**Hand-over after the visit: robot that drives under a rack, lifts it and carries it away**

The buyer supplies mobile robots to integrators, who build them into transport systems for factories and hospitals. Their own fitters do the service. They want 400 a year, each with one rack.

**The rack is fixed.** It is built from the 28 mm ribbed tube and clamp joints their customers already use. It measures 680 by 512 mm between leg centres, is about 1.3 m tall, and has 348 mm clear under its lowest rails. The robot enters between the legs 680 mm apart. Near the floor, castor pedals can narrow that way to 515 mm.

**Work**
- Carry 300 kg. The load's centre is about 0.9 m above the floor and up to 100 mm off the rack's middle, lengthways or sideways.
- Lift the rack at least 30 mm off the floor within 8 s.
- Travel at 1.2 m/s indoors, on 5 % ramps and over 5 mm door sills.
- Turn on the spot, without a rack, in a 1 m aisle.
- Run a ten-hour shift, then charge itself at a dock overnight.
- Weigh no more than 100 kg without the rack.

**People**
- A stop button within reach from every side. One of them, and a screen, for someone standing, 0.8 to 1.25 m up. People will lean on these with 200 N.
- No way for a hand into the lifting gear.
- If it dies in a corridor, one person must be able to lower the rack and push the robot away without a laptop.
- ISO 3691-4 applies.

**Service:** battery changed with the robot on the floor; a drive wheel changed with a jack and hand tools.

**Cost:** 7,000 dollars to make, rack included.

---

## What has to fit under 348 mm

I budget 78 kg for the robot and 13 kg for the rack, and reckon with 400 kg laden. The lowered top may stand about 310 mm high. Below it I need a battery, two drives and a lift with at least 68 mm of stroke: 38 mm to reach the rails, then 30 mm off the floor.

I split the height at a steel deck, 140 to 143 mm above the floor. A central tub below it holds the battery, with the drives outside its walls. The lift gets the 167 mm above. Electronics lie on shelves beside the lift.

| Question | Chosen | Rejected |
|---|---|---|
| Lift | One scissor, one screw, one motor | Four screw columns: four screws, nuts and bearing sets, and a drive linking them |
| Drive | Hub motors, 111 mm long over axle and hub | Wheel plus in-line gearmotor: only 148 mm lies between tub and shell |
| Drive wheel support | Rocker shared with the rear castor, plus a spring | Spring alone, see below |
| Covers | Rolled sheet | Large mouldings: too much tooling for 400 a year |
| Scanner | One, in front; not enough, as the reversing shows | Two at opposite corners: full view, but a second scanner to pay for |

The cost aim decides the lift and covers, and spoke for a single scanner.

## Grip that grows with the load

A quick stop at 0.9 m/s² asks 400 × 0.9 = 360 N of the tyres. At a friction of 0.3, the drive wheels must carry 1,200 N. Springs alone can't supply that: the empty robot weighs only 765 N and would lift itself off its castors.

So each drive wheel shares a 10 mm steel rocker with the rear castor on its side. The pin lies 200 mm behind the wheel and 100 mm ahead of the castor, which sends about a third of the pin's load to the wheel: 38 % going forward and 27 % in reverse, as the castor trails by 25 mm. A spring presses the rocker's nose down with 5.84 N/mm × (105 − 66) = 228 N. I estimate 1,450 N on both wheels going forward and 1,250 N in reverse, so with the load centred a quick stop going forward needs a friction of 360 / 1,450 = 0.25. In reverse the motors brake more gently, and the spring-applied brakes need 343 / 1,250 = 0.27. With the load 100 mm forward I reckon on about 0.31 at most. The rocker lets a wheel move 10 mm up or down against the line of the castors.

The pins are also the body's rear support, so they stay well back. A load 100 mm aft still stands 65 mm ahead of them.

With the load 100 mm to one side, that pin carries about 0.66 × 3.07 kN × 0.79 + 0.1 = 1.7 kN. Its castor takes about 1.2 kN at worst, in reverse, of its 1.47 kN rating.

On a 5 % ramp, with 2 % rolling resistance assumed, the robot needs 400 × 9.81 × 0.07 = 275 N. The motors give 2 × 10 N m / 0.07 m = 286 N at rated torque.

## Lifting from a nearly flat scissor

Load, rack and moving lift parts make about 3.2 kN. The arms are 400 mm between pins and fold to a 96 mm rise. There the screw must pull √(400² − 96²) / 96 = 4.04 times the load, or 13 kN. I size for that, though this rack's rails are only met 38 mm higher up, where 9 kN is enough.

| Link | Needs | Has |
|---|---|---|
| Screw torque, 5 mm lead, 90 % efficiency | 11.5 N m | 0.64 × 25 × 0.9 = 14.4 N m |
| Ball screw, static | 13 kN; by my estimate like 34 kN with the load to one side | 44 kN |
| Ball screw life at constant full pull | – | (16.9 / 13)³ = 2.2 million turns, about 190,000 lifts up and down with the load centred. At 34 kN it is 0.12 million turns, or 10,500 lifts, so the buyer must be asked how often loads stand to one side; a bigger screw may be needed |
| Arm at its centre hole, load to one side | 1.7 kN × 194 mm / 2,424 mm³ = 136 MPa, and at most 13 kN / 220 mm² = 59 MPa from the pull | 355 MPa yield; fatigue at the hole and the ties' welds is still to be worked out |

Folding to 80 mm would raise the pull to 15.7 kN and use nearly all the torque.

The screw's axis is 25 mm above the lift's base, so its pull tries to tip the thrust block. Two bars behind the block, level with the screw, hold it upright and carry the motor. Welded ties between the arms keep both sides in step. Guide rods with 0.3 mm of play take side pushes only, so they don't fight the scissor. Pleated coated cloth closes the gap all round.

## A control post over the scanner

The scanner needs an open view at the front, where the post must also stand, clear of the rack. A bent steel pedestal carries the post over the scanner. Its side walls are cut away at scan height. With the sheet baffle behind the scanner, about 222° stay open, but for two 4 mm bars in the front shell's slot. A 200 N push at the top gives 187 N m at the deck, or 56 MPa in the pedestal's feet.

The robot therefore backs under the rack, and its scanner can't see behind it. I limit reversing to 0.3 m/s. That alone spares no one behind it, so a second safety scanner must watch the rear, though cost spoke against it. Its field has to fit between the rack's legs and pass over the dock, or the robot could never back up to charge, and the display and switches on the rear face must make room for its view.

## Energy, stopping and wiring

The pack holds 38.4 V × 25 Ah = 960 Wh, which allows 96 W on average over ten hours. At 5 A it refills in about five hours.

Spring-applied brakes in the hubs give 2 × 12 / 0.07 = 343 N. On a level floor that stops 400 kg from 1.2 m/s in 0.84 m, for which a scanner field of 1.2 m would do. Down a 5 % ramp the brakes alone would need about 2 m. There the motors must make the quick stop: it asks 360 + 196 = 556 N, and they give 571 N at peak torque. The tyres then need a friction of about 0.4, or up to 0.31 × 556 / 360 = 0.48 with the load 100 mm forward. Should power or grip fail, 1.2 m of field would be too short, so the scanner's fields outreach the stop on brakes alone at every speed. I assume 0.3 s before they bite, in which the slope adds 0.15 m/s: from 1.2 m/s the stop then takes 0.38 + 1.35² / (2 × 0.367) = 2.9 m. The fields are 3 m long up to 1.2 m/s, 1.4 m up to 0.7 m/s and 0.5 m up to 0.3 m/s, and the robot halts earlier for people and walls. At 1.2 m/s only 0.1 m is left over, so the 0.3 s is to be measured; if it is longer, ramps must be driven down more slowly.

A key switch feeds the wheel brakes or the lift brake directly, so a dead robot can be pushed, and its rack should sink by its own weight. With a flat pack, the charging lead supplies it.

The wheel motors' leads leave through the hollow axles and loop near the rocker pivots. Power runs along the left shelf, data along the right. Nothing electric rides on the platform.

## Materials and processes at 400 a year

| Pieces | Material | Process and what it asks |
|---|---|---|
| Tub, deck, lugs, pedestal | S235 | Laser, bend, weld; pin holes reamed after welding |
| Rockers, arms | S355 | Laser; flat outlines |
| Shells, rim, hatch | 5052 | Laser; shells' corners rolled; powder coat |
| Lift base | 7075, 8 mm | Laser, then drilled in a jig; one dowel hole, one slot |
| Crossbar; thrust block, clevises | 42CrMo4; C45 | Milled |
| Hubs, guide columns | 6061 | Turned |
| Stringers | 6061 | Sawn flat bar |
| Tyres | Polyurethane | Moulded onto grooved hubs |
| Head shells, switch recess; dock block | ABS; PC-ABS | Small moulds, 1° draft |
| Mast, rack tube | 6063 | Extruded, sawn |

Motors, reducer, ball screw, bearings, castors, battery, cased electronics and rack joints are bought.

## Building it and getting back in

The frame is welded and coated first. The drives, complete with rockers, go in from below. The lift is built and aligned on a bench with its own top plate, then screwed to the deck. Electronics, front shell, mast, rim, bellows and platform follow. The battery slides in from the rear, and the rear shell closes the body.

For a battery change, four shell screws, the shell's two plugs, the retainer and the pack's own two plugs come off, and the pack slides out. Each axle clamp is screwed from below, so with the tub on a jack, the wheel's plug parted and its cable tie cut, the wheel drops out.

## Check against the brief

| Target | Verdict |
|---|---|
| 348 mm under the rack | Met: 310 mm |
| 515 mm between pedals | To be tested: at pedal height the robot is 504 mm over its screw heads, which leaves the steering only 5 mm a side. The side stop buttons, 540 mm over both, pass above the pedals |
| 300 kg, 100 mm off centre | To be tested. I estimate the front castors lift at 1.04 m/s² with the load aft, against stops of 0.9. On a 5 % ramp the slope uses up 0.49 of that, so such a stop while backing downhill would lift them. In reverse the motors therefore always brake at 0.3 m/s²: with the slope that makes 0.79, and a stop still takes only 0.15 m. The spring-applied brakes can't be eased. With 2 % rolling resistance they make (343 + 78) / 400 = 1.05, slope included, so the front castors may just lift when these brakes stop it in reverse. A lighter load is slowed harder still, so the pins must move aft, the grip this leaves be worked out, and such stops be tested with full and part loads. Under a rack, starts are eased to 0.3 likewise, as the usual 0.5 makes 0.99 uphill, too near 1.04. Sideways, the platform may lean about 1°. Set down with the load 100 mm lengthways, two of the rack's own castors carry about 107 kg each. That is too much for 100 kg castors, so the rack has 125 kg ones of the same height, with pedals that reach in no further |
| 30 mm lift in 8 s | Met: 42 mm, or 36 mm on the low side at 1° of lean; full stroke 80 / 13 = 6.2 s |
| 1.2 m/s | Met: 164 rpm on 140 mm wheels |
| 5 % ramp | To be tested: 4 % in hand |
| 5 mm sill | To be tested: rolling only. From rest I expect 2.5 mm, so routes must not halt on a sill. If a person or a stop button halts it there, it must back off and take a run, which is yet to be programmed |
| 1 m aisle | Met by the body: 832 mm circle. To be checked with the feet out that the 200 N lean calls for: up to 2 × √(0.31² + 0.31²) = 0.88 m, plus their pads |
| Ten hours | To be tested: rolling laden at 1.2 m/s takes 400 × 9.81 × 0.02 × 1.2 = 94 W of the 96 W, so it can't do that all shift. The buyer must be asked for the share of driving, and the pack sized to it |
| Overnight charge at a dock | Met on the robot's side: about five hours. The dock itself is not designed here |
| 100 kg | To be weighed: 78 kg budgeted, the pieces add up to nearer 88, and the feet and the rear scanner come on top |
| Stops and screen | Met: stops at the rear, left and right, and one on top that serves the front; screen centre 0.99 m, top stop 1.10 m |
| 200 N lean | Missed: mast and pedestal bear it, but pushed sideways at the top the empty robot tips from about 765 × 0.17 / 1.08 = 120 N, and forwards, with the front castors trailing, from about 765 × 0.265 / 1.08 = 188 N. Backwards, as when someone leans on the screen, it first rocks 2.3° on the rocker pins, and tips from about 765 × 0.275 / 1.08 = 195 N. For 200 N it needs support 200 × 1.08 / 765 = 0.28 m from its middle, so it must get feet that reach 0.31 m out, sideways and lengthways, and fold inside its 504 mm before it backs under a rack; their place, drive and weight have to be worked out. The head's own strength sideways is to be tested |
| Closed lifting gear | To be tested: the bellows closes the top. A slim hand might reach through the 30 mm scanner slot and over the baffle, so a sheet lid, welded to the baffle's top edge, reaches to the front shell and shuts that way. What stays open is the notch for the scanner's leads, 44 by 22 mm, behind the scanner, and from below the deck's rear notch, 100 by 62 mm. Both need covers that pass only the leads |
| Push and lower by hand | Pushing met: with the brakes freed by the key switch, it takes 400 × 9.81 × 0.02 = 78 N laden on the level. Lowering missed: an empty rack, or the platform alone once the rack stands, may be too light to turn the screw. For when nothing sinks by itself, the lift motor needs a shaft end for a hand crank, reached from behind, where the battery display must move aside. The crank needs a freewheel, so that a load that does sink can't spin it. The shaft end, the crank's way in and the display's new place have to be worked out |
| Battery and wheel service | Met as drawn: the pack slides out at floor level. For a wheel, the jack must fit the 30 mm under the tub and raise it 140 − 32 = 108 mm, to clear the shell |
| ISO 3691-4 | Missed: nothing safety-rated looks behind when reversing. The rest is to be assessed; its weak spot is the long stop on a ramp if power fails |
| 7,000 dollars | Not costed, which must be done before release; served by one lift motor and sheet covers, but the second scanner and the feet add to it |

The model below still lacks the rear scanner, the feet, the two notches' covers, and the hand crank with its shaft end. All of them must be in, and the rocker pins moved aft, before the first robot is released.

design.py (build123d, millimetres) builds the pieces and their assembly, and ends with product, the parts list, where each made piece names the folder of its shop programs. Its other words: bodies: what moves as one, the first standing still; joins: how the copies of a body hold; joints: a tree, each at 0 in the pose drawn; stops: copies that meet at the end of a range; loops: pins that close a linkage; couples: gears, screws, belts and cables; rolls: how it runs on the floor; springs: their two ends; order: each copy with the way it comes from, and how far; show: about six seconds of the product at work; along: threaded on before the wire is fixed; slings: cloth or cord fast to two bodies; carries: the load of its use; yearly: how many are made in a year; spec: the ratings, loads, sizes and flows of such a product; drives: what moves each axis; tools: tool points with their payload; unit: two parts of one bought reducer or screw; harnesses: wires and cables with their ends, holds and runs, cut to length. Part 1 of 5:

FILE: design.py
"""Under-ride robot that lifts and carries a tubular rack. +y is forward; it stands with the lift raised."""
import math
from collections import namedtuple
from functools import cache

from build123d import *


UP, DOWN, RIGHT, LEFT, FORE, AFT = (0, 0, 1), (0, 0, -1), (1, 0, 0), (-1, 0, 0), (0, 1, 0), (0, -1, 0)
SIDES = (1, -1)  # right, left
ON = (Align.CENTER, Align.CENTER, Align.MIN)
UNDER = (Align.CENTER, Align.CENTER, Align.MAX)

# Standard threads and heads: ISO 261, 273, 4762, 7380, 10642. Screws in metal get medium threadlocker, but for those of terminals.
PITCH = {3: 0.5, 4: 0.7, 5: 0.8, 6: 1, 8: 1.25, 12: 1.75}
TAP_DRILL = {3: 2.5, 4: 3.3, 5: 4.2, 6: 5, 8: 6.8, 12: 10.2}
CLEAR = {3: 3.4, 4: 4.5, 5: 5.5, 6: 6.6, 8: 9}
CAP_HEAD = {3: (5.5, 2.5), 4: (7, 3), 5: (8.5, 4), 6: (10, 5), 8: (13, 6)}  # across, key
BUTTON_HEAD = {3: (5.7, 1.65, 2), 4: (7.6, 2.2, 2.5), 5: (9.5, 2.75, 3), 6: (10.5, 3.3, 4), 8: (14, 4.4, 5)}  # across, high, key
SUNK_HEAD = 2.24  # diameters across
CLINCH = {4: (5.4, 7.9, 2), 6: (8.7, 11, 4)}  # hole, body, height
LEAD_IN, DRAFT = 0.5, 1
SLOPE = math.tan(math.radians(DRAFT))

Holes = namedtuple("Holes", "kind d spots depth along through", defaults=(DOWN, True))  # kind: drill, tap, ream or sink
Key = namedtuple("Key", "size floor z")  # a parallel key: long and wide, its keyway's floor from the axis, its middle
Fold = namedtuple("Fold", "plane line t r")  # a bent sheet: its mid-line in that plane, thickness, inner radius


def both(*spots):
    return [(s * p[0], *p[1:]) for s in SIDES for p in spots]


def grid(dx, dy, x=0, y=0):
    return [(x + i * dx / 2, y + j * dy / 2) for i in SIDES for j in SIDES]


def ring(d, count, first=0):
    return [(d / 2 * math.cos(a), d / 2 * math.sin(a)) for a in (math.radians(first + k * 360 / count) for k in range(count))]


def level(spots, z):
    return [(x, y, z) for x, y in spots]


# Body
BODY_W, BODY_L, BODY_R = 500, 740, 80
SHELL_T, SHELL_Z, RIM_Z, RIM_T = 2, 32, 255, 3
RIM_TOP = RIM_Z + RIM_T
WALL_X, WALL_Y = BODY_W / 2 - SHELL_T, BODY_L / 2 - SHELL_T
LIGHT_H, LIGHT_T, LIGHT_TAIL, LIGHT_GAP = 15, 10, 40, 0.4
CORNER_X, CORNER_Y = BODY_W / 2 - BODY_R, BODY_L / 2 - BODY_R
SEAM_GAP = 0.5
SEAM_Y = LIGHT_TAIL + LIGHT_GAP - CORNER_Y - SEAM_GAP / 2  # the rear shell ends where its lights end, and draws off under them


def shell_fold(end):
    x, y, seam = WALL_X + SHELL_T / 2, end * (WALL_Y + SHELL_T / 2), SEAM_Y + end * SEAM_GAP / 2
    return Fold(Plane.XY, [(end * x, seam), (end * x, y), (-end * x, y), (-end * x, seam)], SHELL_T, BODY_R - SHELL_T)


REAR_FOLD, FRONT_FOLD = shell_fold(-1), shell_fold(1)

# Fittings of the rear face and the sides, as (x, z)
GAUGE_AT, GAUGE_FACE, GAUGE_CUT = (0, 166), (54, 33), (50.4, 29.4)
RECESS_AT, RECESS_SIZE, RECESS_R, RECESS_DEEP, RECESS_WALL = (107, 179), (115, 50), 4, 13, 3
RECESS_FLANGE, RECESS_STUDS = (124, 76), grid(90, 67)
POWER_X, POWER_D, REAR_STOP_X, STOP_D = -16, 19, 33, 16  # from the middle of the recess
PANEL_PLAY = 0.3
SIDE_STOP_Y, SIDE_STOP_Z = -212, 162
RELEASE_AT = (-92, 212)  # y, z of the key switch on the left side that frees the brakes
HATCH_AT, HATCH_SIZE, HATCH_T, HATCH_WINDOW, HATCH_SCREWS = (-107, 184), (115, 46), 1.5, (88, 32), both((51, 17))
BUZZER_AT, BUZZER_HOLE, SOCKET_AT, SOCKET_D = (-148, 114), 8, (-110, 114), 12
DOCK_Z, DOCK_SIZE, DOCK_STUDS = 92, (96, 88), grid(84, 72)
DOCK_T, DOCK_WALL, DOCK_COLLAR, SEAT_PLAY = 12, 2.5, 2, 0.15
CONTACT_Z, CONTACT_SIZE, CONTACT_DEEP, CONTACT_LAND = (13, -7), (76, 8), 12, (79, 11)  # from the middle of the dock block
CONTACT_SCREWS, LEAD_SCREW, LEAD_WINDOW = both((30, 0)), (-16, 0), (46, 7.4)  # the lead is screwed straight onto the copper
CONTACT_HOLES = [Holes("tap", 3, level([*CONTACT_SCREWS, LEAD_SCREW], 0), 7, UP, False)]
INFRARED_Z, INFRARED_SIZE, SONAR_Z, SONAR_X, SONAR_D = 32, (28, 9), -30, 14, 12
TAPPING_PILOT = 2.3

# Fittings of the front face
SLOT_Y, SLOT_Z, SLOT_H = 228, 170, 30
MULLION_X, MULLION_W = 162, 4  # two bars keep the scanner slot true in the rolls
CAMERA_SIZE, CAMERA_WINDOW, CAMERA_SCREWS = (90, 25, 25), (84, 20), both((22.5, 0))
CAMERA_PORT = (0, -CAMERA_SIZE[1] / 2, CAMERA_SIZE[2] / 2)
CAMERA_HOLES = [Holes("tap", 3, level(CAMERA_SCREWS, 0), 6, UP, False)]
SPEAKER_X, SPEAKER_HOLE, SPEAKER_SCREWS = 68, 30, [(16, 16), (-16, -16)]
GRILLE_SLOT, GRILLE_PITCH, GRILLE_COUNT = (28, 3), 7, 5
BUMPER_X, BUMPER_Z, BUMPER_L, BUMPER_LEAD_X, BUMPER_HOLE = 86, 46, 164, 40, 12

# Welded frame
FRAME_T, FLOOR_GAP, DECK_Z = 3, 30, 140
DECK_TOP = DECK_Z + FRAME_T
TUB_X, TUB_Y, TUB_H = 100, (-254, WALL_Y - 1), DECK_Z - FLOOR_GAP
TUB_NOSE = (31, 60)  # long and high: it backs the shell behind the bumpers
TUB_FOLD = Fold(Plane.XZ, [(s * (TUB_X - FRAME_T / 2), z) for s, z in ((-1, TUB_H), (-1, FRAME_T / 2), (1, FRAME_T / 2), (1, TUB_H))], FRAME_T, FRAME_T)
DECK_GAP, DECK_NOTCH, DECK_RELIEF = 1, (100, 62), 10
DECK_WINDOWS = [(0, 45, 66, 290), *both((196, 0, 84, 130))]  # x, y, wide, long
CROSS_L, CROSS_H, LUG_T, LUG_W, LUG_R, SLOT_PLAY = 448, 22, 6, 44, 20, 0.2
SEAT_SIZE, SEAT_T, GUSSET_Y = (110, 92), 8, 40
PEDESTAL_Y, PEDESTAL_THROAT_Y, PEDESTAL_H, PEDESTAL_THROAT_H, PEDESTAL_T = (240, 364), 290, 101, 49, 4
PEDESTAL_FOLD = Fold(Plane.XZ, [(s * (TUB_X - PEDESTAL_T / 2), z) for s, z in ((1, 0), (1, PEDESTAL_H - PEDESTAL_T / 2), (-1, PEDESTAL_H - PEDESTAL_T / 2), (-1, 0))], PEDESTAL_T, PEDESTAL_T)
PEDESTAL_WINDOW = (116, 52)
BAFFLE_T, BAFFLE_H, BAFFLE_Y, BAFFLE_NOTCH = 1.5, 45, 292, (44, 22)
BAFFLE_FOLD = Fold(Plane.XY, [(244, 226), (108, BAFFLE_Y), (-108, BAFFLE_Y), (-244, 226)], BAFFLE_T, BAFFLE_T)
GROMMET_HOLE, GROMMET_BORE, GROMMETS = 20, 16, [*both((115, -268)), (60, 266), (-190, 208)]
TIE_SLOT, TIE_BRIDGE = (7, 3.5), 6
DECK_TIES = {"motor 1": (-158, -186, 90), "motor 2": (-75, -268, 0), "motor 3": (55, -268, 0), "power 1": (-194, -215, 90), "power 2": (-95, -301, 0),
             "rear 1": (172, -215, 90), "rear 2": (80, -290, 0), "rear 3": (-55, -286, 0), "rear 4": (-176, -215, 90),
             "rear 5": (138, -328, 0), "front 2": (-20, 231, 0)}  # x, y, direction
TIE_MOUNT = (19, 4.5)  # square, high

# Rocker pins and the cross member over them
# The pins are the body's rear support. The wheel driver ramps at 0.5 m/s2 in service and at 0.9 in a quick stop, but at 0.3 in all braking in reverse and in starts under a rack; peak torque is for quick stops, starts on ramps, spins and sills.
PIVOT_Y, PIVOT_Z, ROCK = -200, 82, 2.3  # a wheel rises or sinks 10 against the line of the castors

# Battery bay: with the rear shell and the retainer off, the pack slides out aft on the tub's floor
BATTERY_SIZE, BAY_L, PAD_SIZE, PAD_Z = (190, 396, 84), 400, (100, 30, 3), 94  # the foam pads are squeezed by a third
BAY_REAR, BAY_FLOOR = PIVOT_Y - LUG_T / 2, FLOOR_GAP + FRAME_T
BATTERY_Y, BATTERY_SOCKET_X = BAY_REAR + BAY_L / 2, 72
BAY_T, BAY_H, BAY_Z, BAY_FLANGE, BAY_PLUG_WINDOW = 2, 76, 78, 30, (0, -21, 20, 18)
BAY_PLAY = 0.4  # at each side, for the bends' scatter and the tub's coat; the screws spring the flanges out
BAY_X = TUB_X - FRAME_T - BAY_PLAY
BAY_FOLD = Fold(Plane.XY, [(s * (BAY_X - BAY_T / 2), y) for s, y in ((1, -BAY_FLANGE), (1, -BAY_T / 2), (-1, -BAY_T / 2), (-1, -BAY_FLANGE))], BAY_T, BAY_T)
BAY_SCREWS = [(-20, -24), (-20, 12)]  # y, z
NOSE_Y = 341
BAY_WALLS = [(BAY_REAR + BAY_L, -1), (NOSE_Y, 1)]  # y of the web, the way it faces
BAY_SPOTS = [(y + way * dy, BAY_Z + dz) for y, way in BAY_WALLS for dy, dz in BAY_SCREWS]
GATE_SIZE, GATE_T, GATE_TONGUE = (106, 103), 3, 40  # the battery's retainer
GATE_SCREWS = both((35, DECK_Z - CROSS_H / 2))  # x, z
CROSS_HOLES = [Holes("tap", 4, [(x, 0, LUG_T) for x, _ in GATE_SCREWS], LUG_T)]

# Wheels, rockers and castors
WHEEL_D, TRACK, TYRE_W, TYRE_EDGE = 140, 396, 56, 4
AXLE_Z = WHEEL_D / 2
HUB_R, HUB_BORE_R, HUB_IN, HUB_STEP, HUB_OUT, HUB_PCD = 62, 56, -27, 32, 46, 118  # along the axle, from the middle of the wheel
STACK, HUB_BEARING, END_FLOAT = (-18, 18), (32.5, 41.5), 0.2
BRAKE_ROOM_R, HUB_NOSE_R, BOSS_D, BOSS_FLATS = 53, 57, 44, 39  # the bearing boss's four flats drive the brake disc
BOSS_LEAD, DISC_FLOAT = 2, 0.5  # with the brake released, the bevelled boss enters the disc at any angle and centres it
WHEEL_BRAKE_D, WHEEL_BRAKE, BRAKE_DISC, BRAKE_BORE, DISC_D, DISC_PLAY = 96, (24, 40.5), (35.5, 38.5), 17, 82, 0.2
TYRE_MID, TYRE_KEYS, TYRE_KEY = HUB_IN + TYRE_W / 2, (-20, 0, 20), (3, 1)  # the tread is moulded into three grooves, so wide and deep
HUB_OUTSIDE = [(0, HUB_OUT), (HUB_NOSE_R - 1, HUB_OUT), (HUB_NOSE_R, HUB_OUT - 1), (HUB_NOSE_R, HUB_STEP), (HUB_R - 1, HUB_STEP), (HUB_R, HUB_STEP - 1), (HUB_R, HUB_IN)]
HUB_INSIDE = [(HUB_BORE_R + 0.3, HUB_IN), (HUB_BORE_R, HUB_IN + 0.3), (HUB_BORE_R, STACK[1]), (BRAKE_ROOM_R, STACK[1]), (BRAKE_ROOM_R, HUB_BEARING[0]),
              (16.5, HUB_BEARING[0]), (15.99, HUB_BEARING[0] + LEAD_IN), (15.99, HUB_BEARING[1]), (13.5, HUB_BEARING[1]), (13.5, HUB_OUT - 3), (0, HUB_OUT - 3)]  # N7 seat of a 6002
HUB_SCREWS = ring(HUB_PCD, 6)
HUB_HOLES = [Holes("tap", 3, level(HUB_SCREWS, HUB_IN), 8.5, UP, False)]
COVER_R, COVER_FACE, COVER_BOSS, SEAL_SIZE = 65, -32, -12, (35, 7)
COVER_OUTSIDE = [(25.5, COVER_BOSS), (26, COVER_BOSS - 0.5), (26, -25), (HUB_BORE_R - 0.55, -25), (HUB_BORE_R - 0.05, -25.5), (HUB_BORE_R - 0.05, HUB_IN), (COVER_R, HUB_IN), (COVER_R, COVER_FACE)]
COVER_INSIDE = [(21.5, COVER_BOSS), (20.99, COVER_BOSS - 0.5), (20.99, -24), (17.5, -24), (17.5, COVER_FACE)]  # seats of a 6004 and a 20 x 35 x 7 seal
COVER_HOLES = [Holes("sink", 3, level(HUB_SCREWS, COVER_FACE), HUB_IN - COVER_FACE, UP)]
AXLE_D, AXLE_END, AXLE_FLATS, AXLE_FLAT_L, AXLE_BORE, AXLE_BORE_L, BUNG_L, BUNG_BORE = 20, -65, 17, 31, 11, 77, 8, 6
STATOR_HUB, AXLE_SHOULDER = (-8, 16), HUB_BEARING[0] - END_FLOAT
AXLE_OUTSIDE = [(7, HUB_BEARING[1]), (7.49, HUB_BEARING[1] - LEAD_IN), (7.49, AXLE_SHOULDER), (8.3, AXLE_SHOULDER), (8.51, AXLE_SHOULDER - 0.3), (8.51, STATOR_HUB[1]),
                (10.5, STATOR_HUB[1]), (11.015, STATOR_HUB[1] - LEAD_IN), (11.015, STATOR_HUB[0]), (12.5, STATOR_HUB[0]), (12.5, COVER_BOSS),
                (9.99, COVER_BOSS), (9.99, AXLE_END + 1), (9.5, AXLE_END)]  # ground: the bearings' standing inner rings slide on; the brake is 0.02 tight, the stator 0.03
LEAD_SLOT, STATOR_MID, STATOR_WEB, STATOR_YOKE_R = (20, 9), sum(STATOR_HUB) / 2, (2, 8), 33
STATOR_KEY, BRAKE_KEY = Key((16, 5), 8, STATOR_MID), Key((12, 5), 5.5, 24)  # DIN 6885
READER_R, READER_SIZE = 26, (10, 16, 13)
ROCKER_X, ROCKER_W, ROCKER_Z, ROCKER_T = 171, 80, 100, 10
CASTOR_X, CASTOR_Y, REAR_CASTOR_Y, CASTOR_D, CASTOR_W, CASTOR_H, CASTOR_TRAIL = CORNER_X, CORNER_Y, -300, 75, 25, 100, 25
CASTOR_PLATE, CASTOR_BOLTS, CASTOR_T, CASTOR_HUB = (67, 77), (51.5, 61.5), 2.5, 29
CLAMP_X, CLAMP_SIZE, CLAMP_GAP, CAP_H, CLAMP_SCREWS = 148, (30, 56), 1, 25, [(0, 19), (0, -19)]  # screwed from below: with a jack under the tub, a wheel drops out
CLAMP_H, CLAMP_GROOVE = ROCKER_Z - AXLE_Z - CLAMP_GAP / 2, (AXLE_D + 0.1, (AXLE_FLATS - CLAMP_GAP) / 2)
CLAMP_HOLES = [Holes("drill", CLEAR[8], level(CLAMP_SCREWS, 0), CLAMP_H)]
CAP_HOLES = [Holes("drill", CLEAR[8], level(CLAMP_SCREWS, 0), CAP_H)]
BLOCK_W, BLOCK_H, BLOCK_SCREWS = 44, 2 * (ROCKER_Z - PIVOT_Z), grid(60, 31)
BUSH_OD, PIN_HOLE, PIN_D = 18, 16, 15.96
BLOCK_HOLES = [Holes("tap", 6, level(BLOCK_SCREWS, BLOCK_H / 2), 13, DOWN, False), Holes("ream", BUSH_OD, [(ROCKER_W / 2, 0, 0)], ROCKER_W, LEFT)]
ROCKER_TAIL = REAR_CASTOR_Y - 43
# A preloaded spring between the deck and a cup in the rocker's nose presses each drive wheel onto the floor
SPRING_X, SPRING_Y, ROCKER_NOSE_R = 135, 50, 29
SPRING_SPOTS, ROCKER_NOSE = both((SPRING_X, SPRING_Y)), (SPRING_X - ROCKER_X, SPRING_Y - PIVOT_Y)
SPRING_WIRE, SPRING_D, SPRING_COILS, SPRING_FREE, SPRING_FITTED = 3.2, 28, 12, 105, 66
SPRING_SEAT, SPRING_SPIGOT, SPRING_PILOT, SPRING_LEAD = (30, 4), (20.5, 12), (10, 2.5), 2  # flange, spigot and pilot, across and high; lead-in for the spring
SPRING_Z = DECK_Z - SPRING_SEAT[1] - SPRING_FITTED
SPRING_SEAT_END = -SPRING_SEAT[1] - SPRING_SPIGOT[1]
SPIGOT_OUTSIDE = [(SPRING_SPIGOT[0] / 2 - SPRING_LEAD, SPRING_SEAT_END), (SPRING_SPIGOT[0] / 2, SPRING_SEAT_END + SPRING_LEAD), (SPRING_SPIGOT[0] / 2, -SPRING_SEAT[1]), (SPRING_SEAT[0] / 2, -SPRING_SEAT[1])]
PILOT_OUTSIDE = [(SPRING_PILOT[0] / 2 - LEAD_IN, SPRING_PILOT[1]), (SPRING_PILOT[0] / 2, SPRING_PILOT[1] - LEAD_IN), (SPRING_PILOT[0] / 2, 0), (SPRING_SEAT[0] / 2, 0)]
DRAW_HOLE = Holes("tap", 6, [(0, 0, SPRING_SEAT_END)], 10, UP, False)  # a fitter's threaded rod and nut draw the cup up while the rocker pin goes in or out
CUP_D, CUP_WALL, CUP_FLOOR, CUP_FLANGE, CUP_POCKET, CUP_HOLE, CUP_PLAY = 38, 2, 4, (45, 3), (SPRING_D + 1, 3), 9, 0.5
CUP_SHOULDER = ROCKER_Z + ROCKER_T - SPRING_Z  # heights are from the spring's foot
CUP_TOP = CUP_SHOULDER + CUP_FLANGE[1]
CUP_OUTSIDE = [(CUP_D / 2 - 1, -CUP_FLOOR), (CUP_D / 2, 1 - CUP_FLOOR), (CUP_D / 2, CUP_SHOULDER), (CUP_FLANGE[0] / 2, CUP_SHOULDER), (CUP_FLANGE[0] / 2, CUP_TOP)]
CUP_INSIDE = [(CUP_D / 2 - CUP_WALL + 1, CUP_TOP), (CUP_D / 2 - CUP_WALL, CUP_TOP - 1), (CUP_D / 2 - CUP_WALL, CUP_POCKET[1] + SPRING_LEAD), (CUP_POCKET[0] / 2, CUP_POCKET[1]), (CUP_POCKET[0] / 2, 0)]
ROCKER_OUTLINE = [(x, y - PIVOT_Y) for x, y in ((-40, SPRING_Y), (-40, ROCKER_TAIL), (40, ROCKER_TAIL), (40, -92), (-7, -70), (-7, SPRING_Y))]  # from the middle of the pivot
ROCKER_WINDOW = (0, 68, 32, 44)
BUFFER_ARM, BUFFER_SIZE = 125, (20, 25)
BUFFERS = [(CLAMP_X - ROCKER_X, BUFFER_ARM), (0, -BUFFER_ARM)]
ROCKER_HOLES = [Holes("tap", 8, level(grid(*CASTOR_BOLTS, CASTOR_X - ROCKER_X, REAR_CASTOR_Y - PIVOT_Y), ROCKER_T), ROCKER_T), Holes("tap", 6, level(BUFFERS, ROCKER_T), ROCKER_T),
                Holes("drill", CLEAR[6], level(BLOCK_SCREWS, ROCKER_T), ROCKER_T), Holes("tap", 8, [(CLAMP_X - ROCKER_X, y - PIVOT_Y, ROCKER_T) for _, y in CLAMP_SCREWS], ROCKER_T)]
LUG_SPAN = ROCKER_W + 2.8  # two bush flanges and end play
LUG_HOLES = [Holes("ream", PIN_HOLE, [(0, 0, LUG_T)], LUG_T)]
SEAT_HOLES = [Holes("tap", 8, level(grid(*CASTOR_BOLTS, CASTOR_X - TUB_X - SEAT_SIZE[0] / 2), SEAT_T), SEAT_T)]

# Scissor lift
STROKE, ARM_L, ARM_W, ARM_T, LOW_RISE = 80, 400, 40, 10, 96
BASE_T, PIN_H, FIXED_Y = 8, 25, -215
BASE_TOP = DECK_TOP + BASE_T
LOW_Z, RISE = BASE_TOP + PIN_H, LOW_RISE + STROKE
HIGH_Z, ARM_ANGLE = LOW_Z + RISE, math.degrees(math.asin(RISE / ARM_L))
OVER_TOP, OVER_BOTTOM = 3, 6  # of the platform, from each end switch to the steel stop behind it: 1.5 at the ball nut
STOP_RISES = (RISE + OVER_TOP, LOW_RISE - OVER_BOTTOM)
SLIDE_Y, LOWERED_Y, *STOP_YS = (FIXED_Y + math.sqrt(ARM_L ** 2 - rise ** 2) for rise in (RISE, LOW_RISE, *STOP_RISES))
MID_Y, MID_Z = (FIXED_Y + SLIDE_Y) / 2, LOW_Z + RISE / 2
INNER_X, ARM_GAP, WASHER_T, END_PLAY = 105, 2, 1.5, 0.4
OUTER_X = INNER_X + ARM_T + ARM_GAP
TIE_AT, TIE_D, TIE_WALL, TIE_VENT = 135, 30, 4, 10  # the ties keep both sides of the scissor in step under a one-sided load
BOX_TIE_AT, BOX_TIE_SECTION, BOX_TIE_R = 145, (60, 30), 2 * TIE_WALL  # the outer frame's tie, an EN 10219 hollow section
ARM_HOLES = [Holes("ream", BUSH_OD, [(x, 0, ARM_T) for x in (-ARM_L / 2, 0, ARM_L / 2)], ARM_T)]
GROOVE_D, GROOVE_W, PIN_LAND = 15.2, 1.1, 2.4  # DIN 471, 16 x 1
ROLLER_D, ROLLER_W, NEEDLE_D, ROLLER_BORE = 35, 12, 22, 21.97  # pressed on an HK1612
ROLLER_OFF = ARM_T / 2 + ARM_GAP + ROLLER_W / 2
LOW_ROLLER_X, HIGH_ROLLER_X = INNER_X + ROLLER_OFF, OUTER_X + ROLLER_OFF
TRACK_L, TRACK_W, TRACK_SLOT, TRACK_SCREW = 100, 14, (67.1, 35.2), 42
TRACK_Y = sum(STOP_YS) / 2
TRACK_RISE = (TRACK_SLOT[1] - ROLLER_D) / 2  # the roller lies on the loaded side
TRACK_HOLES = [Holes("tap", 6, both((TRACK_SCREW, -PIN_H, 0)), 13, FORE, False)]
CLEVIS_W, CLEVIS_L, CLEVIS_SLOT, CLEVIS_FLOOR, CLEVIS_SCREWS = 38, 40, ARM_T + 1.2, 4, grid(26, 24)
CLEVIS_HOLES = [Holes("tap", 6, [(u, -PIN_H, w) for u, w in CLEVIS_SCREWS], 13, FORE, False), Holes("ream", PIN_HOLE, [(0, 0, CLEVIS_W / 2)], CLEVIS_W)]
BAR_X, BAR_T, BAR_END, BAR_MID, BAR_SHOULDER, BAR_BLEND = INNER_X - ARM_T / 2 - ARM_GAP, 36, 16, 26, (33, 47), 10
NUT_D, NUT_L, NUT_FLANGE, NUT_FLATS, NUT_T, NUT_PCD = 40, 51, 62, 48, 10, 51  # DIN 69051 nut, 25 x 5
NUT_SCREWS = [p for k, p in enumerate(ring(NUT_PCD, 8)) if k % 4 != 2]
TRUNNION_DEEP, SET_SCREW_X = 34, 71
DOG_POINT, DOG_GROOVE = (4, 3), (12, 4.3)  # across and long: the ISO 4028 set screw stands in a groove of the trunnion
BAR_HOLES = [Holes("tap", 6, level(NUT_SCREWS, BAR_T / 2), 12, DOWN, False), Holes("tap", 6, both((SET_SCREW_X, BAR_END, 0)), BAR_END - 6, AFT),
             *[Holes("ream", PIN_HOLE, [(s * BAR_X, 0, 0)], TRUNNION_DEEP, (-s, 0, 0), False) for s in SIDES]]
TRUNNION_X = LOW_ROLLER_X + ROLLER_W / 2 + END_PLAY
TRUNNION_GRIP, DOG_Z = TRUNNION_X - BAR_X + TRUNNION_DEEP - 1, SET_SCREW_X - TRUNNION_X
SCREW_D, SCREW_LEAD, SCREW_L, JOURNAL_D, JOURNAL_L, DRIVE_END = 25, 5, 112, 20, 38, (17, 22)
THRUST_Y, THRUST_T, THRUST_W, THRUST_TOP_W, THRUST_BORE, THRUST_SEAT, THRUST_CLEAR = 72, 34, 136, 106, 42, 24, 36  # a pair of 7004
THRUST_SCREWS, THRUST_DOWELS, RETAINER_SCREWS, RETAINER_T, RETAINER_SIZE = both((31, 9), (58, 9)), both((58, 26)), grid(48, 34), 6, (64, 48)
# Two stringers, level with the screw, take its pull back from the thrust block, hold the block upright and carry the motor bracket.
STRINGER_X, STRINGER_L, STRINGER_SECTION, STRINGER_BOLT_Z = 44.5, 264, (15, 2 * PIN_H), 13
STRINGER_YS, STRINGER_BOLTS = (-180, -136, -60, 24), grid(2 * STRINGER_X, 2 * STRINGER_BOLT_Z)
STRINGER_SCREWS = both(*[(STRINGER_X, y) for y in STRINGER_YS])
THRUST_HOLES = [Holes("tap", 8, [(x, -PIN_H, -d) for x, d in THRUST_SCREWS], 14, FORE, False), Holes("ream", 8, [(x, -PIN_H, -d) for x, d in THRUST_DOWELS], 13, FORE, False),
                Holes("tap", 5, level(RETAINER_SCREWS, 0), 11, DOWN, False), Holes("drill", CLEAR[8], level(STRINGER_BOLTS, 0), THRUST_T)]
SHOULDER_Y = THRUST_Y + THRUST_SEAT
BRACKET_Y, BRACKET_T, BRACKET_SIZE, BRACKET_SCREW_Z = -3, 14, (2 * STRINGER_X - STRINGER_SECTION[0], 62), 15
FLANGE, PILOT_D, FLANGE_PCD, REDUCER_L, REDUCER_SHAFT, MOTOR_L, BRAKE_L, ENCODER_L = 60, 50, 70, 72, (14, 36), 70, 32, 22  # 60 mm servo flange
FLANGE_SCREWS, HUB_SCREW_AT = ring(FLANGE_PCD, 4, 45), (9.5, 0, 11 - REDUCER_L)
BRACKET_HOLES = [*[Holes("tap", 5, [(s * BRACKET_SIZE[0] / 2, k * BRACKET_SCREW_Z, BRACKET_T / 2) for k in SIDES], 11.5, (-s, 0, 0), False) for s in SIDES],
                 Holes("drill", CLEAR[5], level(FLANGE_SCREWS, BRACKET_T), BRACKET_T)]
STRINGER_HOLES = [Holes("drill", CLEAR[6], [(0, y - THRUST_Y, PIN_H) for y in STRINGER_YS], 2 * PIN_H), Holes("tap", 8, [(0, 0, s * STRINGER_BOLT_Z) for s in SIDES], 18, AFT, False),
                  Holes("drill", CLEAR[5], [(STRINGER_SECTION[0] / 2, BRACKET_Y + BRACKET_T / 2 - THRUST_Y, s * BRACKET_SCREW_Z) for s in SIDES], STRINGER_SECTION[0], LEFT)]
REDUCER_HOLES = [Holes("tap", 5, level(FLANGE_SCREWS, 0), 8, DOWN, False), Holes("tap", 5, level(FLANGE_SCREWS, -REDUCER_L), 10, UP, False)]
COUPLING_Y, COUPLING_SIZE = 33, (40, 50)
GUIDE_X, GUIDE_Y, COLUMN_D, COLUMN_BORE, COLUMN_DEEP, GUIDE_BUSH_L, ROD_L = 72, -110, 35, 17, 120, 25, 115
ROD_D, ROD_FLATS, ROD_FLAT_L = 15.7, 14, 6  # the scissor locates the platform; the rods have play, and only bear when it is pushed sideways
COLUMN_H = 2 * PIN_H + LOW_RISE - OVER_BOTTOM
COLUMN_HOLES = [Holes("drill", COLUMN_BORE, [(0, 0, COLUMN_H)], COLUMN_DEEP, DOWN, False), Holes("tap", 8, [(0, 0, 0)], COLUMN_H - COLUMN_DEEP, UP),
                Holes("drill", 3, [(COLUMN_D / 2, 0, COLUMN_H - COLUMN_DEEP + 3)], (COLUMN_D - COLUMN_BORE) / 2 + 1, LEFT)]
ROD_HOLES = [Holes("tap", 8, [(0, 0, 0)], 13, DOWN, False)]
BASE_X, BASE_Y = 142, (-254, 222)
BASE_WINDOWS = [(0, -76, 66, 272), (0, 163, 84, 90)]
BASE_SCREWS = both(*[(TUB_X - 12, y) for y in (-244, -180, -136, 24, 54)], (132, 215))  # beside the tub's walls
LOW_FIXINGS = both(*[(OUTER_X + w, FIXED_Y + u) for u, w in CLEVIS_SCREWS], *[(LOW_ROLLER_X, TRACK_Y + s * TRACK_SCREW) for s in SIDES])
HEAVY_FIXINGS = [*[(x, THRUST_Y + d) for x, d in THRUST_SCREWS], *both((GUIDE_X, GUIDE_Y))]
DOWELS = [(x, THRUST_Y + d) for x, d in THRUST_DOWELS]
# The right ISO 2338 dowel places the thrust block; the left one stands in a slot along the line of the two, and only sets it square
DOWEL_SLOT = (10, 8.04)  # long, wide
BASE_HOLES = [Holes("sink", 6, level(LOW_FIXINGS, 0), BASE_T, UP), Holes("sink", 8, level(HEAVY_FIXINGS, 0), BASE_T, UP),
              Holes("ream", 8, level(DOWELS[:1], BASE_T), BASE_T), Holes("drill", CLEAR[6], level(BASE_SCREWS + STRINGER_SCREWS, BASE_T), BASE_T)]
SENSOR_X, SENSOR_D, SENSOR_L, SENSOR_GAP = -81, 8, 30, 2.5  # the end switches face the crossbar, and are set by their two nuts
END_SWITCHES = [(y - way * (BAR_T / 2 + SENSOR_GAP + SENSOR_L / 2), way) for y, way in ((SLIDE_Y, 1), (LOWERED_Y, -1))]  # y of the middle, the way it faces
ANGLE_W, ANGLE_T, ANGLE_SCREWS = 32, 2, both((11, 14))
ANGLE_FOLD = Fold(Plane.YZ, [(0, PIN_H + 10), (0, ANGLE_T / 2), (20, ANGLE_T / 2)], ANGLE_T, ANGLE_T)
END_SWITCH_FIXINGS = [(SENSOR_X + u, y + way * v) for y, way in END_SWITCHES for u, v in ANGLE_SCREWS]
BASE_HOLES.append(Holes("tap", 3, level(END_SWITCH_FIXINGS, BASE_T), BASE_T))

# Platform and bellows
TOP_W, TOP_L, TOP_R, TOP_Y, TOP_T, MAT_T, MAT_INSET = 484, 678, 72, -23, 6, 2, 2
LIFT_TOP_Z, LIFT_TOP_T, LIFT_TOP_X, LIFT_TOP_Y = HIGH_Z + PIN_H, 5, 142, (-237, 209)
LIFT_TOP_WINDOWS = [(0, -159, 196, 66), (0, 42, 196, 272)]  # a driver reaches the base's screws through them
TOP_Z = LIFT_TOP_Z + LIFT_TOP_T
MAT_TOP = TOP_Z + TOP_T + MAT_T
PLEATS, PLEAT_DEEP, PLEAT_LANDS, CLOTH_T, CUFF_W = 6, 14, (2, 1), 1, 36  # the lands lie outside and inside each fold
BELLOWS_H = TOP_Z - RIM_TOP
STRIP_INSET, STRIP_W, STRIP_T, NUT_STRIP_T, STRIP_GAP = 26, 14, 3, 4, 2
STRIP_SCREWS = [(TOP_W / 2 - STRIP_INSET, 75), (TOP_W / 2 - STRIP_INSET, 200), (114, TOP_L / 2 - STRIP_INSET)]
NUT_STRIP_SCREWS = [(TOP_W / 2 - STRIP_INSET, 50), (TOP_W / 2 - STRIP_INSET, 225), (89, TOP_L / 2 - STRIP_INSET)]
CUFF_SCREWS, UPPER_CUFF_SCREWS = ([(i * x, j * y) for j in (-1, 1) for i in SIDES for x, y in quarter] for quarter in (STRIP_SCREWS, NUT_STRIP_SCREWS))
DRIVER_HOLE = 8.5  # in the upper cuff and its strips, over each screw of the lower cuff
# Unscrewed, the upper cuff's strips lie on twelve spacers, located by the lower screws' heads in these holes.
# The cuff is screwed to the platform with the lift lowered: the spacers take the push, and the screws draw the strips up the last 7.
CUFF_SPACER = (4.3, 12, 28)  # bore, across, high
NUT_STRIP_HOLES = [Holes("tap", 4, level(NUT_STRIP_SCREWS, NUT_STRIP_T), NUT_STRIP_T), Holes("drill", DRIVER_HOLE, level(STRIP_SCREWS, NUT_STRIP_T), NUT_STRIP_T)]
HIGH_FIXINGS = both(*[(INNER_X + w, FIXED_Y + u) for u, w in CLEVIS_SCREWS], *[(HIGH_ROLLER_X, TRACK_Y + s * TRACK_SCREW) for s in SIDES])
PLATFORM_FIXINGS, PILOT_HOLE = both((128, -178), (100, 194)), 15.5  # the heads of the rods' screws locate the platform
LIFT_TOP_HOLES = [Holes("sink", 6, level(HIGH_FIXINGS, LIFT_TOP_T), LIFT_TOP_T), Holes("tap", 5, level(PLATFORM_FIXINGS, LIFT_TOP_T), LIFT_TOP_T)]
TOP_HOLES = [Holes("sink", 5, [(x, y - TOP_Y, TOP_T) for x, y in PLATFORM_FIXINGS], TOP_T), Holes("sink", 4, level(UPPER_CUFF_SCREWS, TOP_T), TOP_T)]
MAT_HOLES = [(math.ceil(SUNK_HEAD * h.d) + 1, [p[:2] for p in h.spots]) for h in TOP_HOLES]  # with the upper cuff's screws out, the bellows drops and opens the body for service
RIB_SECTION, RIB_X, RIB_L, CROSS_RIB_Y = (6, 25), 156, 560, 245

# Cleats and strips inside the shells
CLEAT_L, CLEAT_REACH, CLEAT_LEG = 24, 42, 22
CLEAT_HOLE = WALL_X - STRIP_SCREWS[0][0]
CLEAT_FOLD = Fold(Plane.XZ, [(CLEAT_REACH, -SHELL_T / 2), (SHELL_T / 2, -SHELL_T / 2), (SHELL_T / 2, -CLEAT_LEG)], SHELL_T, SHELL_T)
CLEAT_X, CLEAT_Y = WALL_X - CLEAT_HOLE, WALL_Y - CLEAT_HOLE
RIM_FIXINGS = [(x, y + TOP_Y) for x, y in CUFF_SCREWS]
RIM_NUTS = [(x, y) for x, y in RIM_FIXINGS if y > 0 and abs(x) < CLEAT_X]
RIM_SCREWS = both((STRIP_SCREWS[2][0], CLEAT_Y))
DECK_CLEATS = both((CLEAT_X, 206), (CLEAT_X, -165))
SHELL_CLEATS = [*[p for p in RIM_FIXINGS if p[1] > SEAM_Y and p not in RIM_NUTS], *RIM_SCREWS]
RIM_CLEATS = [p for p in RIM_FIXINGS if p[1] < SEAM_Y]  # they hang from the rim, and back the rear shell's upper edge
SEAM_SPOTS = [(SIDE_STOP_Y, z) for z in (194, 70)]  # y, z of the rear shell's screws
SEAM_STRIP, SEAM_HOLE = (74, 24), 26
BREAKER_X, BREAKER_Z, BREAKER_OUT, BREAKER_SCREWS, BREAKER_WINDOW, BREAKER_SIZE = -80, 38, 26, both((20, 0)), (27, 15), (48, 20, 36)
BREAKER_BRACKET_W = 56
BREAKER_FOLD = Fold(Plane.YZ, [(SHELL_T / 2, 28), (SHELL_T / 2, SHELL_T / 2), (42, SHELL_T / 2)], SHELL_T, SHELL_T)
BREAKER_HOLES = [Holes("tap", 3, level(BREAKER_SCREWS, 0), 7, UP, False)]

# Mast and head
MAST_W, MAST_D, MAST_R, MAST_TOP = 150, 45, 10, 850
MAST_WALL, MAST_PORTS, PORT_BOSS = 3.5, grid(84, 24), 16
MAST_Y = WALL_Y - MAST_D / 2
FOOT_SIZE, FOOT_Y, FOOT_T = (196, 78), 328, 10
FOOT_HOLE, FOOT_HOLE_Y, FOOT_BUNG_BORE = 22, -4, 8  # the plugs pass, and a slit bung then grips the loom
FOOT_SCREWS = grid(170, 50, 0, 326)
FOOT_Z = DECK_TOP + PEDESTAL_H
MAST_Z = FOOT_Z + FOOT_T
MAST_L = MAST_TOP - MAST_Z
FOOT_HOLES = [Holes("sink", 6, [(x, y - MAST_Y, FOOT_T) for x, y in FOOT_SCREWS], FOOT_T), Holes("drill", CLEAR[8], level(MAST_PORTS, FOOT_T), FOOT_T)]
PEDESTAL_HOLES = [Holes("drill", CLINCH[6][0], level(FOOT_SCREWS, PEDESTAL_H), PEDESTAL_T)]
PEGS, PEG_HOLE, STAY_SCREWS = both((58, -14), (58, -46)), 6, [(0, -10), (0, -50)]  # heights are from the mast's top
MAST_HOLES = [Holes("tap", 8, level(MAST_PORTS, 0), 22, UP), *[Holes("drill", PEG_HOLE, [(x, s * MAST_D / 2, MAST_L + z) for x, z in PEGS], MAST_WALL, (0, -s, 0)) for s in SIDES],
              *[Holes("sink", 4, [(s * MAST_W / 2, y, MAST_L + z) for y, z in STAY_SCREWS], MAST_WALL, (-s, 0, 0)) for s in SIDES]]
NECK_W, NECK_H, HEAD_W, HEAD_H, HEAD_LEAN, HEAD_EDGE = 158, 45, 176, 228, 18, 4
HEAD_WALL, HEAD_SLEEVE, FASCIA_D = 3, 60, 11
HEAD_D = MAST_D + 2 * HEAD_WALL
HEAD_PARTING = HEAD_D / 2 - FASCIA_D


def head_y(z):
    """The head's middle at that height above the mast."""
    return -max(0, z - NECK_H) * math.tan(math.radians(HEAD_LEAN))


TOP_STOP = (25, head_y(HEAD_H), HEAD_H - HEAD_PARTING * SLOPE)
HEAD_SCREWS, HEAD_BOSS, HEAD_WELL = [(x, head_y(z), z) for x, z in both((59, 10), (71, 205))], 6, (10.5, 7, 2.5)  # the well's outside, bore and floor
STOP_RIBS, STOP_RIB = (32, -50), (2.4, 40)  # apart, and y of their front; thick at the root, and deep
STAY_W, STAY_T, STAY_FOOT, STAY_PADDLE, STAY_PLAY = 24, 5, -58, (150, 190), 0.4
STAY_X, STAY_TIE_Z, STAY_TIE_HOLE = MAST_W / 2 - MAST_WALL - STAY_T / 2, 40, 5  # the loom hangs on a tie through each stay
STAY_HOLES = [Holes("tap", 4, level(STAY_SCREWS, STAY_T), STAY_T)]
SCREEN_SIZE, SCREEN_GLASS, SCREEN_OPENING = (100, 164, 7), (118, 180, 1.5), (104, 161)  # 7 inch
SCREEN_Z = (NECK_H + HEAD_H) / 2
SCREEN_PLANE = Plane((0, head_y(SCREEN_Z) + HEAD_D / 2, SCREEN_Z), LEFT, Vector(FORE).rotate(Axis.X, HEAD_LEAN))
SCREEN_PORT = (0, -5, -11.5)
CAMERA_DIP, CAMERA_WINDOW_Z = 20, 19
CAMERA_PLANE = Plane((0, -6.5, 29), LEFT, Vector(FORE).rotate(Axis.X, -CAMERA_DIP))
HANGER_W, HANGER_T, HANGER_KNEE, HANGER_TOP, HANGER_SCREW_Z = 60, 1.5, 15, 58, 52  # the camera's bracket
HANGER_LINE = [tuple(CAMERA_PLANE.from_local_coords((0, v, -HANGER_T / 2)))[1:] for v in (-8, HANGER_KNEE)]
HANGER_Y = HANGER_LINE[1][0]
HANGER_FOLD = Fold(Plane.YZ, [*HANGER_LINE, (HANGER_Y, HANGER_TOP)], HANGER_T, HANGER_T)
HANGER_SCREWS = [(x, HANGER_Y - HANGER_T / 2, HANGER_SCREW_Z) for x, _ in CAMERA_SCREWS]

# Electronics
Unit = namedtuple("Unit", "at size ears")  # a cased unit: its place, its case, and the screws in its foot
EAR_T = 2
TRAY_X, TRAY_Y, TRAY_SIZE, TRAY_T, TRAY_POST = 195, 20, (98, 340), 3, 12
TRAY_Z = DECK_TOP + TRAY_POST
TRAY_TOP = TRAY_Z + TRAY_T
TRAY_SCREWS = grid(64, 326, 7)
TRAY_TIES, TRUNK_X = (-140, -85, -30, 25, 80, 135, 178), 156
SHELF_X, BOARD_T, BOARD_POST, POST_HOLE = 203, 1.6, 10, 4.2
BOARD_Z = TRAY_Z + BOARD_POST
POWER_BOARD = Unit((-SHELF_X, -72), (80, 120), [*grid(70, 110), *both((35, 0))])
CONTROL_BOARD = Unit((SHELF_X, -60), (80, 144), [*grid(70, 134), *both((35, 0))])
WHEEL_DRIVER = Unit((-SHELF_X, 54), (76, 102, 32), grid(60, 110))
LIFT_DRIVER = Unit((-SHELF_X, 147), (60, 56, 30), grid(68, 40))
COMPUTER = Unit((SHELF_X, 98), (76, 126, 38), grid(60, 140))
CONTACTOR = Unit((-210, -282), (40, 40, 48), [(0, 25), (0, -25)])
SAFETY_RELAY = Unit((204, -288), (45, 70, 56), [(0, 40), (0, -40)])
ROUTER = Unit((-126, -334), (72, 48, 46), both((43, 0)))
SCANNER = Unit((0, 334), (56, 56, 19), both((34, 0)))
CHOPPER = Unit((-192, 122), (60, 84, 28), grid(68, 60))  # under the deck, which takes its heat
DECK_UNITS = (CONTACTOR, SAFETY_RELAY, ROUTER, SCANNER)


def ears(*units):
    return [(u.at[0] + x, u.at[1] + y) for u in units for x, y in u.ears]


TRAY_POSTS = both(*[(TRAY_X + x, TRAY_Y + y) for x, y in TRAY_SCREWS])
DECK_NUTS = TRAY_POSTS + DECK_CLEATS
DECK_HOLES = [Holes("drill", CLINCH[6][0], level(BASE_SCREWS + STRINGER_SCREWS, FRAME_T), FRAME_T), Holes("drill", CLINCH[4][0], level(DECK_NUTS, FRAME_T), FRAME_T),
              Holes("tap", 3, level(ears(*DECK_UNITS, CHOPPER), FRAME_T), FRAME_T)]

def tray_holes(side, board, *units):
    def local(spots):
        return [(x - side * TRAY_X, y - TRAY_Y, TRAY_T) for x, y in spots]
    return [Holes("drill", POST_HOLE, local(ears(board)), TRAY_T), Holes("tap", 3, local(ears(*units)), TRAY_T)]


DATA_TRAY_HOLES, POWER_TRAY_HOLES = tray_holes(1, CONTROL_BOARD, COMPUTER), tray_holes(-1, POWER_BOARD, WHEEL_DRIVER, LIFT_DRIVER)

# Rack: heights are from the middle of its lowest rails
RACK_X, RACK_Y, RACK_MID, RACK_H, RACK_LEG = 340, 256, -15, 936, 262
LEFT_TIERS, RIGHT_TIERS = [94 + 206 * k for k in range(4)], [235, 585]
RACK_AT, RACK_SKEW = (25, -35), -4
TUBE_D, TUBE_CORE, TUBE_BORE, RIB_ROOT, RIB_TIP = 28, 25, 22, 8, 12  # 28 mm rack tube with four dovetail ribs
JOINT_SEAT, JOINT_COLLAR, JOINT_D, POST_OVER = 20, (16, 38), 31, 14
INSERT_L, INSERT_FLANGE = 30, 3
POST_L = RACK_LEG - INSERT_FLANGE + RACK_H + POST_OVER
RAIL_SPANS = {"End rail": 2 * RACK_X, "Side rail": 2 * RACK_Y, "Left rail": RACK_X + RACK_MID, "Right rail": RACK_X - RACK_MID, "Middle post": RACK_H}
RACK_POSTS = grid(2 * RACK_X, 2 * RACK_Y)
RACK_SWIVELS = (195, -15, 150, 110)  # the way each castor trails
STEM_TRAIL, STEM_HEAD, STEM_CUP = 30, 44, 5
INSERT_OUTSIDE = [(TUBE_BORE / 2 - 0.5, INSERT_L), (TUBE_BORE / 2 + 0.04, INSERT_L - 1.5), (TUBE_BORE / 2 + 0.04, INSERT_FLANGE), (TUBE_D / 2, INSERT_FLANGE), (TUBE_D / 2, 0)]


def tier(name, x0, x1, z):
    return [*[(name, (x0, s * RACK_Y, z), RIGHT) for s in SIDES], *[("Side rail", (x, -RACK_Y, z), FORE) for x in (x0, x1)]]


RAILS = sorted([*tier("End rail", -RACK_X, RACK_X, 0), *tier("End rail", -RACK_X, RACK_X, RACK_H), *[r for z in LEFT_TIERS for r in tier("Left rail", -RACK_X, RACK_MID, z)],
                *[r for z in RIGHT_TIERS for r in tier("Right rail", RACK_MID, RACK_X, z)]], key=lambda r: r[1][2])  # piece, start on a post's axis, direction
RAILS += [("Middle post", (RACK_MID, s * RACK_Y, 0), UP) for s in SIDES]


# Features that many pieces share

def place(x, y, z, up=UP, along=None):
    """A place whose z points along up, and whose x points along along."""
    return Location(Plane((x, y, z), along or (FORE if abs(up[0]) == 1 else RIGHT), up))


def cut_holes(groups):
    for h in groups:
        core = {"tap": TAP_DRILL.get(h.d), "ream": h.d - 0.25, "sink": CLEAR.get(h.d), "drill": h.d}[h.kind]
        mouth = {"sink": SUNK_HEAD * h.d, "ream": h.d + 2 * LEAD_IN}.get(h.kind)
        with Locations(*[place(*p, h.along) for p in h.spots]):
            Cylinder(max(core, h.d) / 2, h.depth, align=ON, mode=Mode.SUBTRACT)
            if mouth:
                Cone(mouth / 2, 1, mouth / 2 - 1, align=ON, mode=Mode.SUBTRACT)
            if not h.through:
                Cylinder(core / 2, drill_depth(h), align=ON, mode=Mode.SUBTRACT)
                with Locations((0, 0, drill_depth(h))):
                    Cone(core / 2, 0, 0.3 * core, align=ON, mode=Mode.SUBTRACT)


def drill_depth(h):
    return h.depth + (0 if h.through else {"tap": 3 * PITCH.get(h.d, 0), "ream": 1.5}.get(h.kind, 0))


def fold_section(fold):
    with BuildSketch(fold.plane) as section:
        with BuildLine():
            FilletPolyline(*fold.line, radius=fold.r + fold.t / 2)
        trace(line_width=fold.t)
    return section.sketch


def half_section(profile):
    """A turned piece's half section, from (radius, z) points."""
    with BuildSketch(Plane.XZ) as section:
        with BuildLine():
            Polyline(*profile, close=True)
        make_face()
    return section.sketch


def circles(spots, d):
    with Locations(*spots):
        Circle(d / 2, mode=Mode.SUBTRACT)


def windows(rows, r):
    for x, y, wide, long in rows:
        with Locations((x, y)):
            RectangleRounded(wide, long, r, mode=Mode.SUBTRACT)


def tie_slots(rows):
    """Two slots with a bridge between them for a cable tie."""
    with Locations(*[Location((x, y), turn) for x, y, turn in rows]):
        with GridLocations(0, TIE_BRIDGE + TIE_SLOT[1], 1, 2):
            SlotOverall(*TIE_SLOT, mode=Mode.SUBTRACT)


def disc(d, z0, z1, mode=Mode.ADD):
    with Locations((0, 0, z0)):
        Cylinder(d / 2, z1 - z0, align=ON, mode=mode)


def bore(d, z0, z1):
    disc(d, z0, z1, Mode.SUBTRACT)


def hexagon(flats, z):
    with BuildSketch(Plane.XY.offset(z)) as sketch:
        RegularPolygon(flats / 2, 6, major_radius=False)
    return sketch.sketch


def top_outline(inset, mode=Mode.ADD):
    RectangleRounded(TOP_W - 2 * inset, TOP_L - 2 * inset, TOP_R - inset, mode=mode)


# Frame

def make_tub():
    with BuildPart() as tub:
        extrude(fold_section(TUB_FOLD).moved(Pos(0, TUB_Y[0], 0)), amount=TUB_Y[1] - TUB_Y[0], dir=FORE)
        with BuildSketch(Plane.YZ):
            with Locations((PIVOT_Y, TUB_H)):
                Rectangle(LUG_T + SLOT_PLAY, 2 * CROSS_H)
            with Locations((TUB_Y[1], TUB_H)):
                RectangleRounded(2 * TUB_NOSE[0], 2 * (TUB_H - TUB_NOSE[1]), 8)
            with Locations(*[(y, z - FLOOR_GAP) for y, z in BAY_SPOTS]):
                Circle(CLEAR[4] / 2)
        extrude(amount=TUB_X, both=True, mode=Mode.SUBTRACT)
        with BuildSketch(), Locations((0, BAY_REAR - GATE_T / 2)):  # slot for the battery retainer's tongue
            Rectangle(GATE_TONGUE + 2 * BAY_PLAY, GATE_T + 2 * BAY_PLAY)
        extrude(amount=FRAME_T, mode=Mode.SUBTRACT)
    return tub.part


def make_battery_retainer():
    """Stands in the tub's floor and is screwed to the cross member; the pack's sockets lie free beside it."""
    with BuildPart() as retainer:
        with BuildSketch():
            RectangleRounded(*GATE_SIZE, 4, align=(Align.CENTER, Align.MIN))
            RectangleRounded(GATE_TONGUE, 2 * FRAME_T, 1.5)
            circles([(x, z - BAY_FLOOR) for x, z in GATE_SCREWS], CLEAR[4])
        extrude(amount=GATE_T)
    return retainer.part


def make_deck():
    inset = SHELL_T + DECK_GAP
    with BuildPart() as deck:
        with BuildSketch():
            RectangleRounded(BODY_W - 2 * inset, BODY_L - 2 * inset, BODY_R - inset)
            windows([*DECK_WINDOWS, (0, -WALL_Y, DECK_NOTCH[0], 2 * DECK_NOTCH[1]), (RECESS_AT[0] - DECK_RELIEF, -WALL_Y, RECESS_FLANGE[0] + 3 * DECK_RELIEF, 2 * DECK_RELIEF)], 8)
            circles(GROMMETS, GROMMET_HOLE)
            circles(SPRING_SPOTS, SPRING_PILOT[0] + SLOT_PLAY)
            tie_slots(DECK_TIES.values())
        extrude(amount=FRAME_T)
        cut_holes(DECK_HOLES)
    return deck.part


def make_cross_member():
    with BuildPart() as member:
        with BuildSketch():
            Rectangle(CROSS_L, CROSS_H)
        extrude(amount=LUG_T)
        cut_holes(CROSS_HOLES)
    return member.part


def make_pivot_lug():
    drop = DECK_Z - PIVOT_Z
    with BuildPart() as lug:
        with BuildSketch() as outline:
            with Locations((0, drop)):
                Rectangle(LUG_W, drop + LUG_W / 2, align=(Align.CENTER, Align.MAX))
            fillet(outline.vertices().group_by(Axis.Y)[0], LUG_R)
            with Locations((0, drop)):
                Rectangle(LUG_T + SLOT_PLAY, 2 * CROSS_H, mode=Mode.SUBTRACT)
        extrude(amount=LUG_T)
        cut_holes(LUG_HOLES)
    return lug.part


def make_castor_seat():
    with BuildPart() as seat:
        with BuildSketch() as outline:
            Rectangle(*SEAT_SIZE)
            fillet(outline.vertices().group_by(Axis.X)[-1], 4)
        extrude(amount=SEAT_T)
        cut_holes(SEAT_HOLES)
    return seat.part


def make_gusset():
    with BuildPart() as gusset:
        with BuildSketch():
            Rectangle(SEAT_SIZE[0], DECK_Z - CASTOR_H - SEAT_T)
        extrude(amount=FRAME_T)
    return gusset.part


def make_pedestal():
    """Carries the mast over the scanner; its throat leaves the scan plane free."""
    back, front = PEDESTAL_Y
    with BuildPart() as pedestal:
        extrude(fold_section(PEDESTAL_FOLD).moved(Pos(0, back, 0)), amount=front - back, dir=FORE)
        with BuildSketch(Plane.YZ):
            with Locations((front, 0)):
                RectangleRounded(2 * (front - PEDESTAL_THROAT_Y), 2 * PEDESTAL_THROAT_H, 6)
        extrude(amount=TUB_X, both=True, mode=Mode.SUBTRACT)
        with BuildSketch(Plane.XY.offset(PEDESTAL_H)):
            with Locations((0, front)):
                RectangleRounded(PEDESTAL_WINDOW[0], 2 * PEDESTAL_WINDOW[1], 8)
        extrude(amount=-PEDESTAL_T, mode=Mode.SUBTRACT)
        cut_holes(PEDESTAL_HOLES)
    return pedestal.part


def make_baffle():
    with BuildPart() as baffle:
        extrude(fold_section(BAFFLE_FOLD), amount=BAFFLE_H, dir=UP)
        with BuildSketch(Plane.XZ.offset(-BAFFLE_Y)):
            RectangleRounded(BAFFLE_NOTCH[0], 2 * BAFFLE_NOTCH[1], 6)
        extrude(amount=BAFFLE_T, both=True, mode=Mode.SUBTRACT)
    return baffle.part


def make_scanner_lid():
    """Lies on the baffle's top edge and reaches to the front shell, so that no hand gets over the baffle; a driver reaches the scanner's screws through it."""
    inset, back = SHELL_T + DECK_GAP, BAFFLE_FOLD.line[0][1]
    with BuildPart() as lid:
        with BuildSketch():
            RectangleRounded(BODY_W - 2 * inset, BODY_L - 2 * inset, BODY_R - inset)
            Polygon(*BAFFLE_FOLD.line[::-1], (BODY_W / 2, back), (BODY_W / 2, BODY_L / 2), (-BODY_W / 2, BODY_L / 2), (-BODY_W / 2, back), align=None, mode=Mode.INTERSECT)
            circles(ears(SCANNER), DRIVER_HOLE)
        extrude(amount=BAFFLE_T)
    return lid.part


def make_bay_wall():
    """One ends the bay and takes the battery's peg; the other carries the lower camera and the speaker."""
    with BuildPart() as wall:
        extrude(fold_section(BAY_FOLD), amount=BAY_H / 2, both=True)
        with BuildSketch(Plane.YZ):
            with Locations(*BAY_SCREWS):
                Circle(CLINCH[4][0] / 2)
        extrude(amount=BAY_X, both=True, mode=Mode.SUBTRACT)
        with BuildSketch(Plane.XZ):
            with Locations(BAY_PLUG_WINDOW[:2]):
                RectangleRounded(*BAY_PLUG_WINDOW[2:], 3)
            with Locations(*CAMERA_SCREWS):
                Circle(CLEAR[3] / 2)
            with Locations((SPEAKER_X, 0)):
                Circle(SPEAKER_HOLE / 2)
                with Locations(*SPEAKER_SCREWS):
                    Circle(TAPPING_PILOT / 2)
        extrude(amount=BAY_T, mode=Mode.SUBTRACT)
    return wall.part
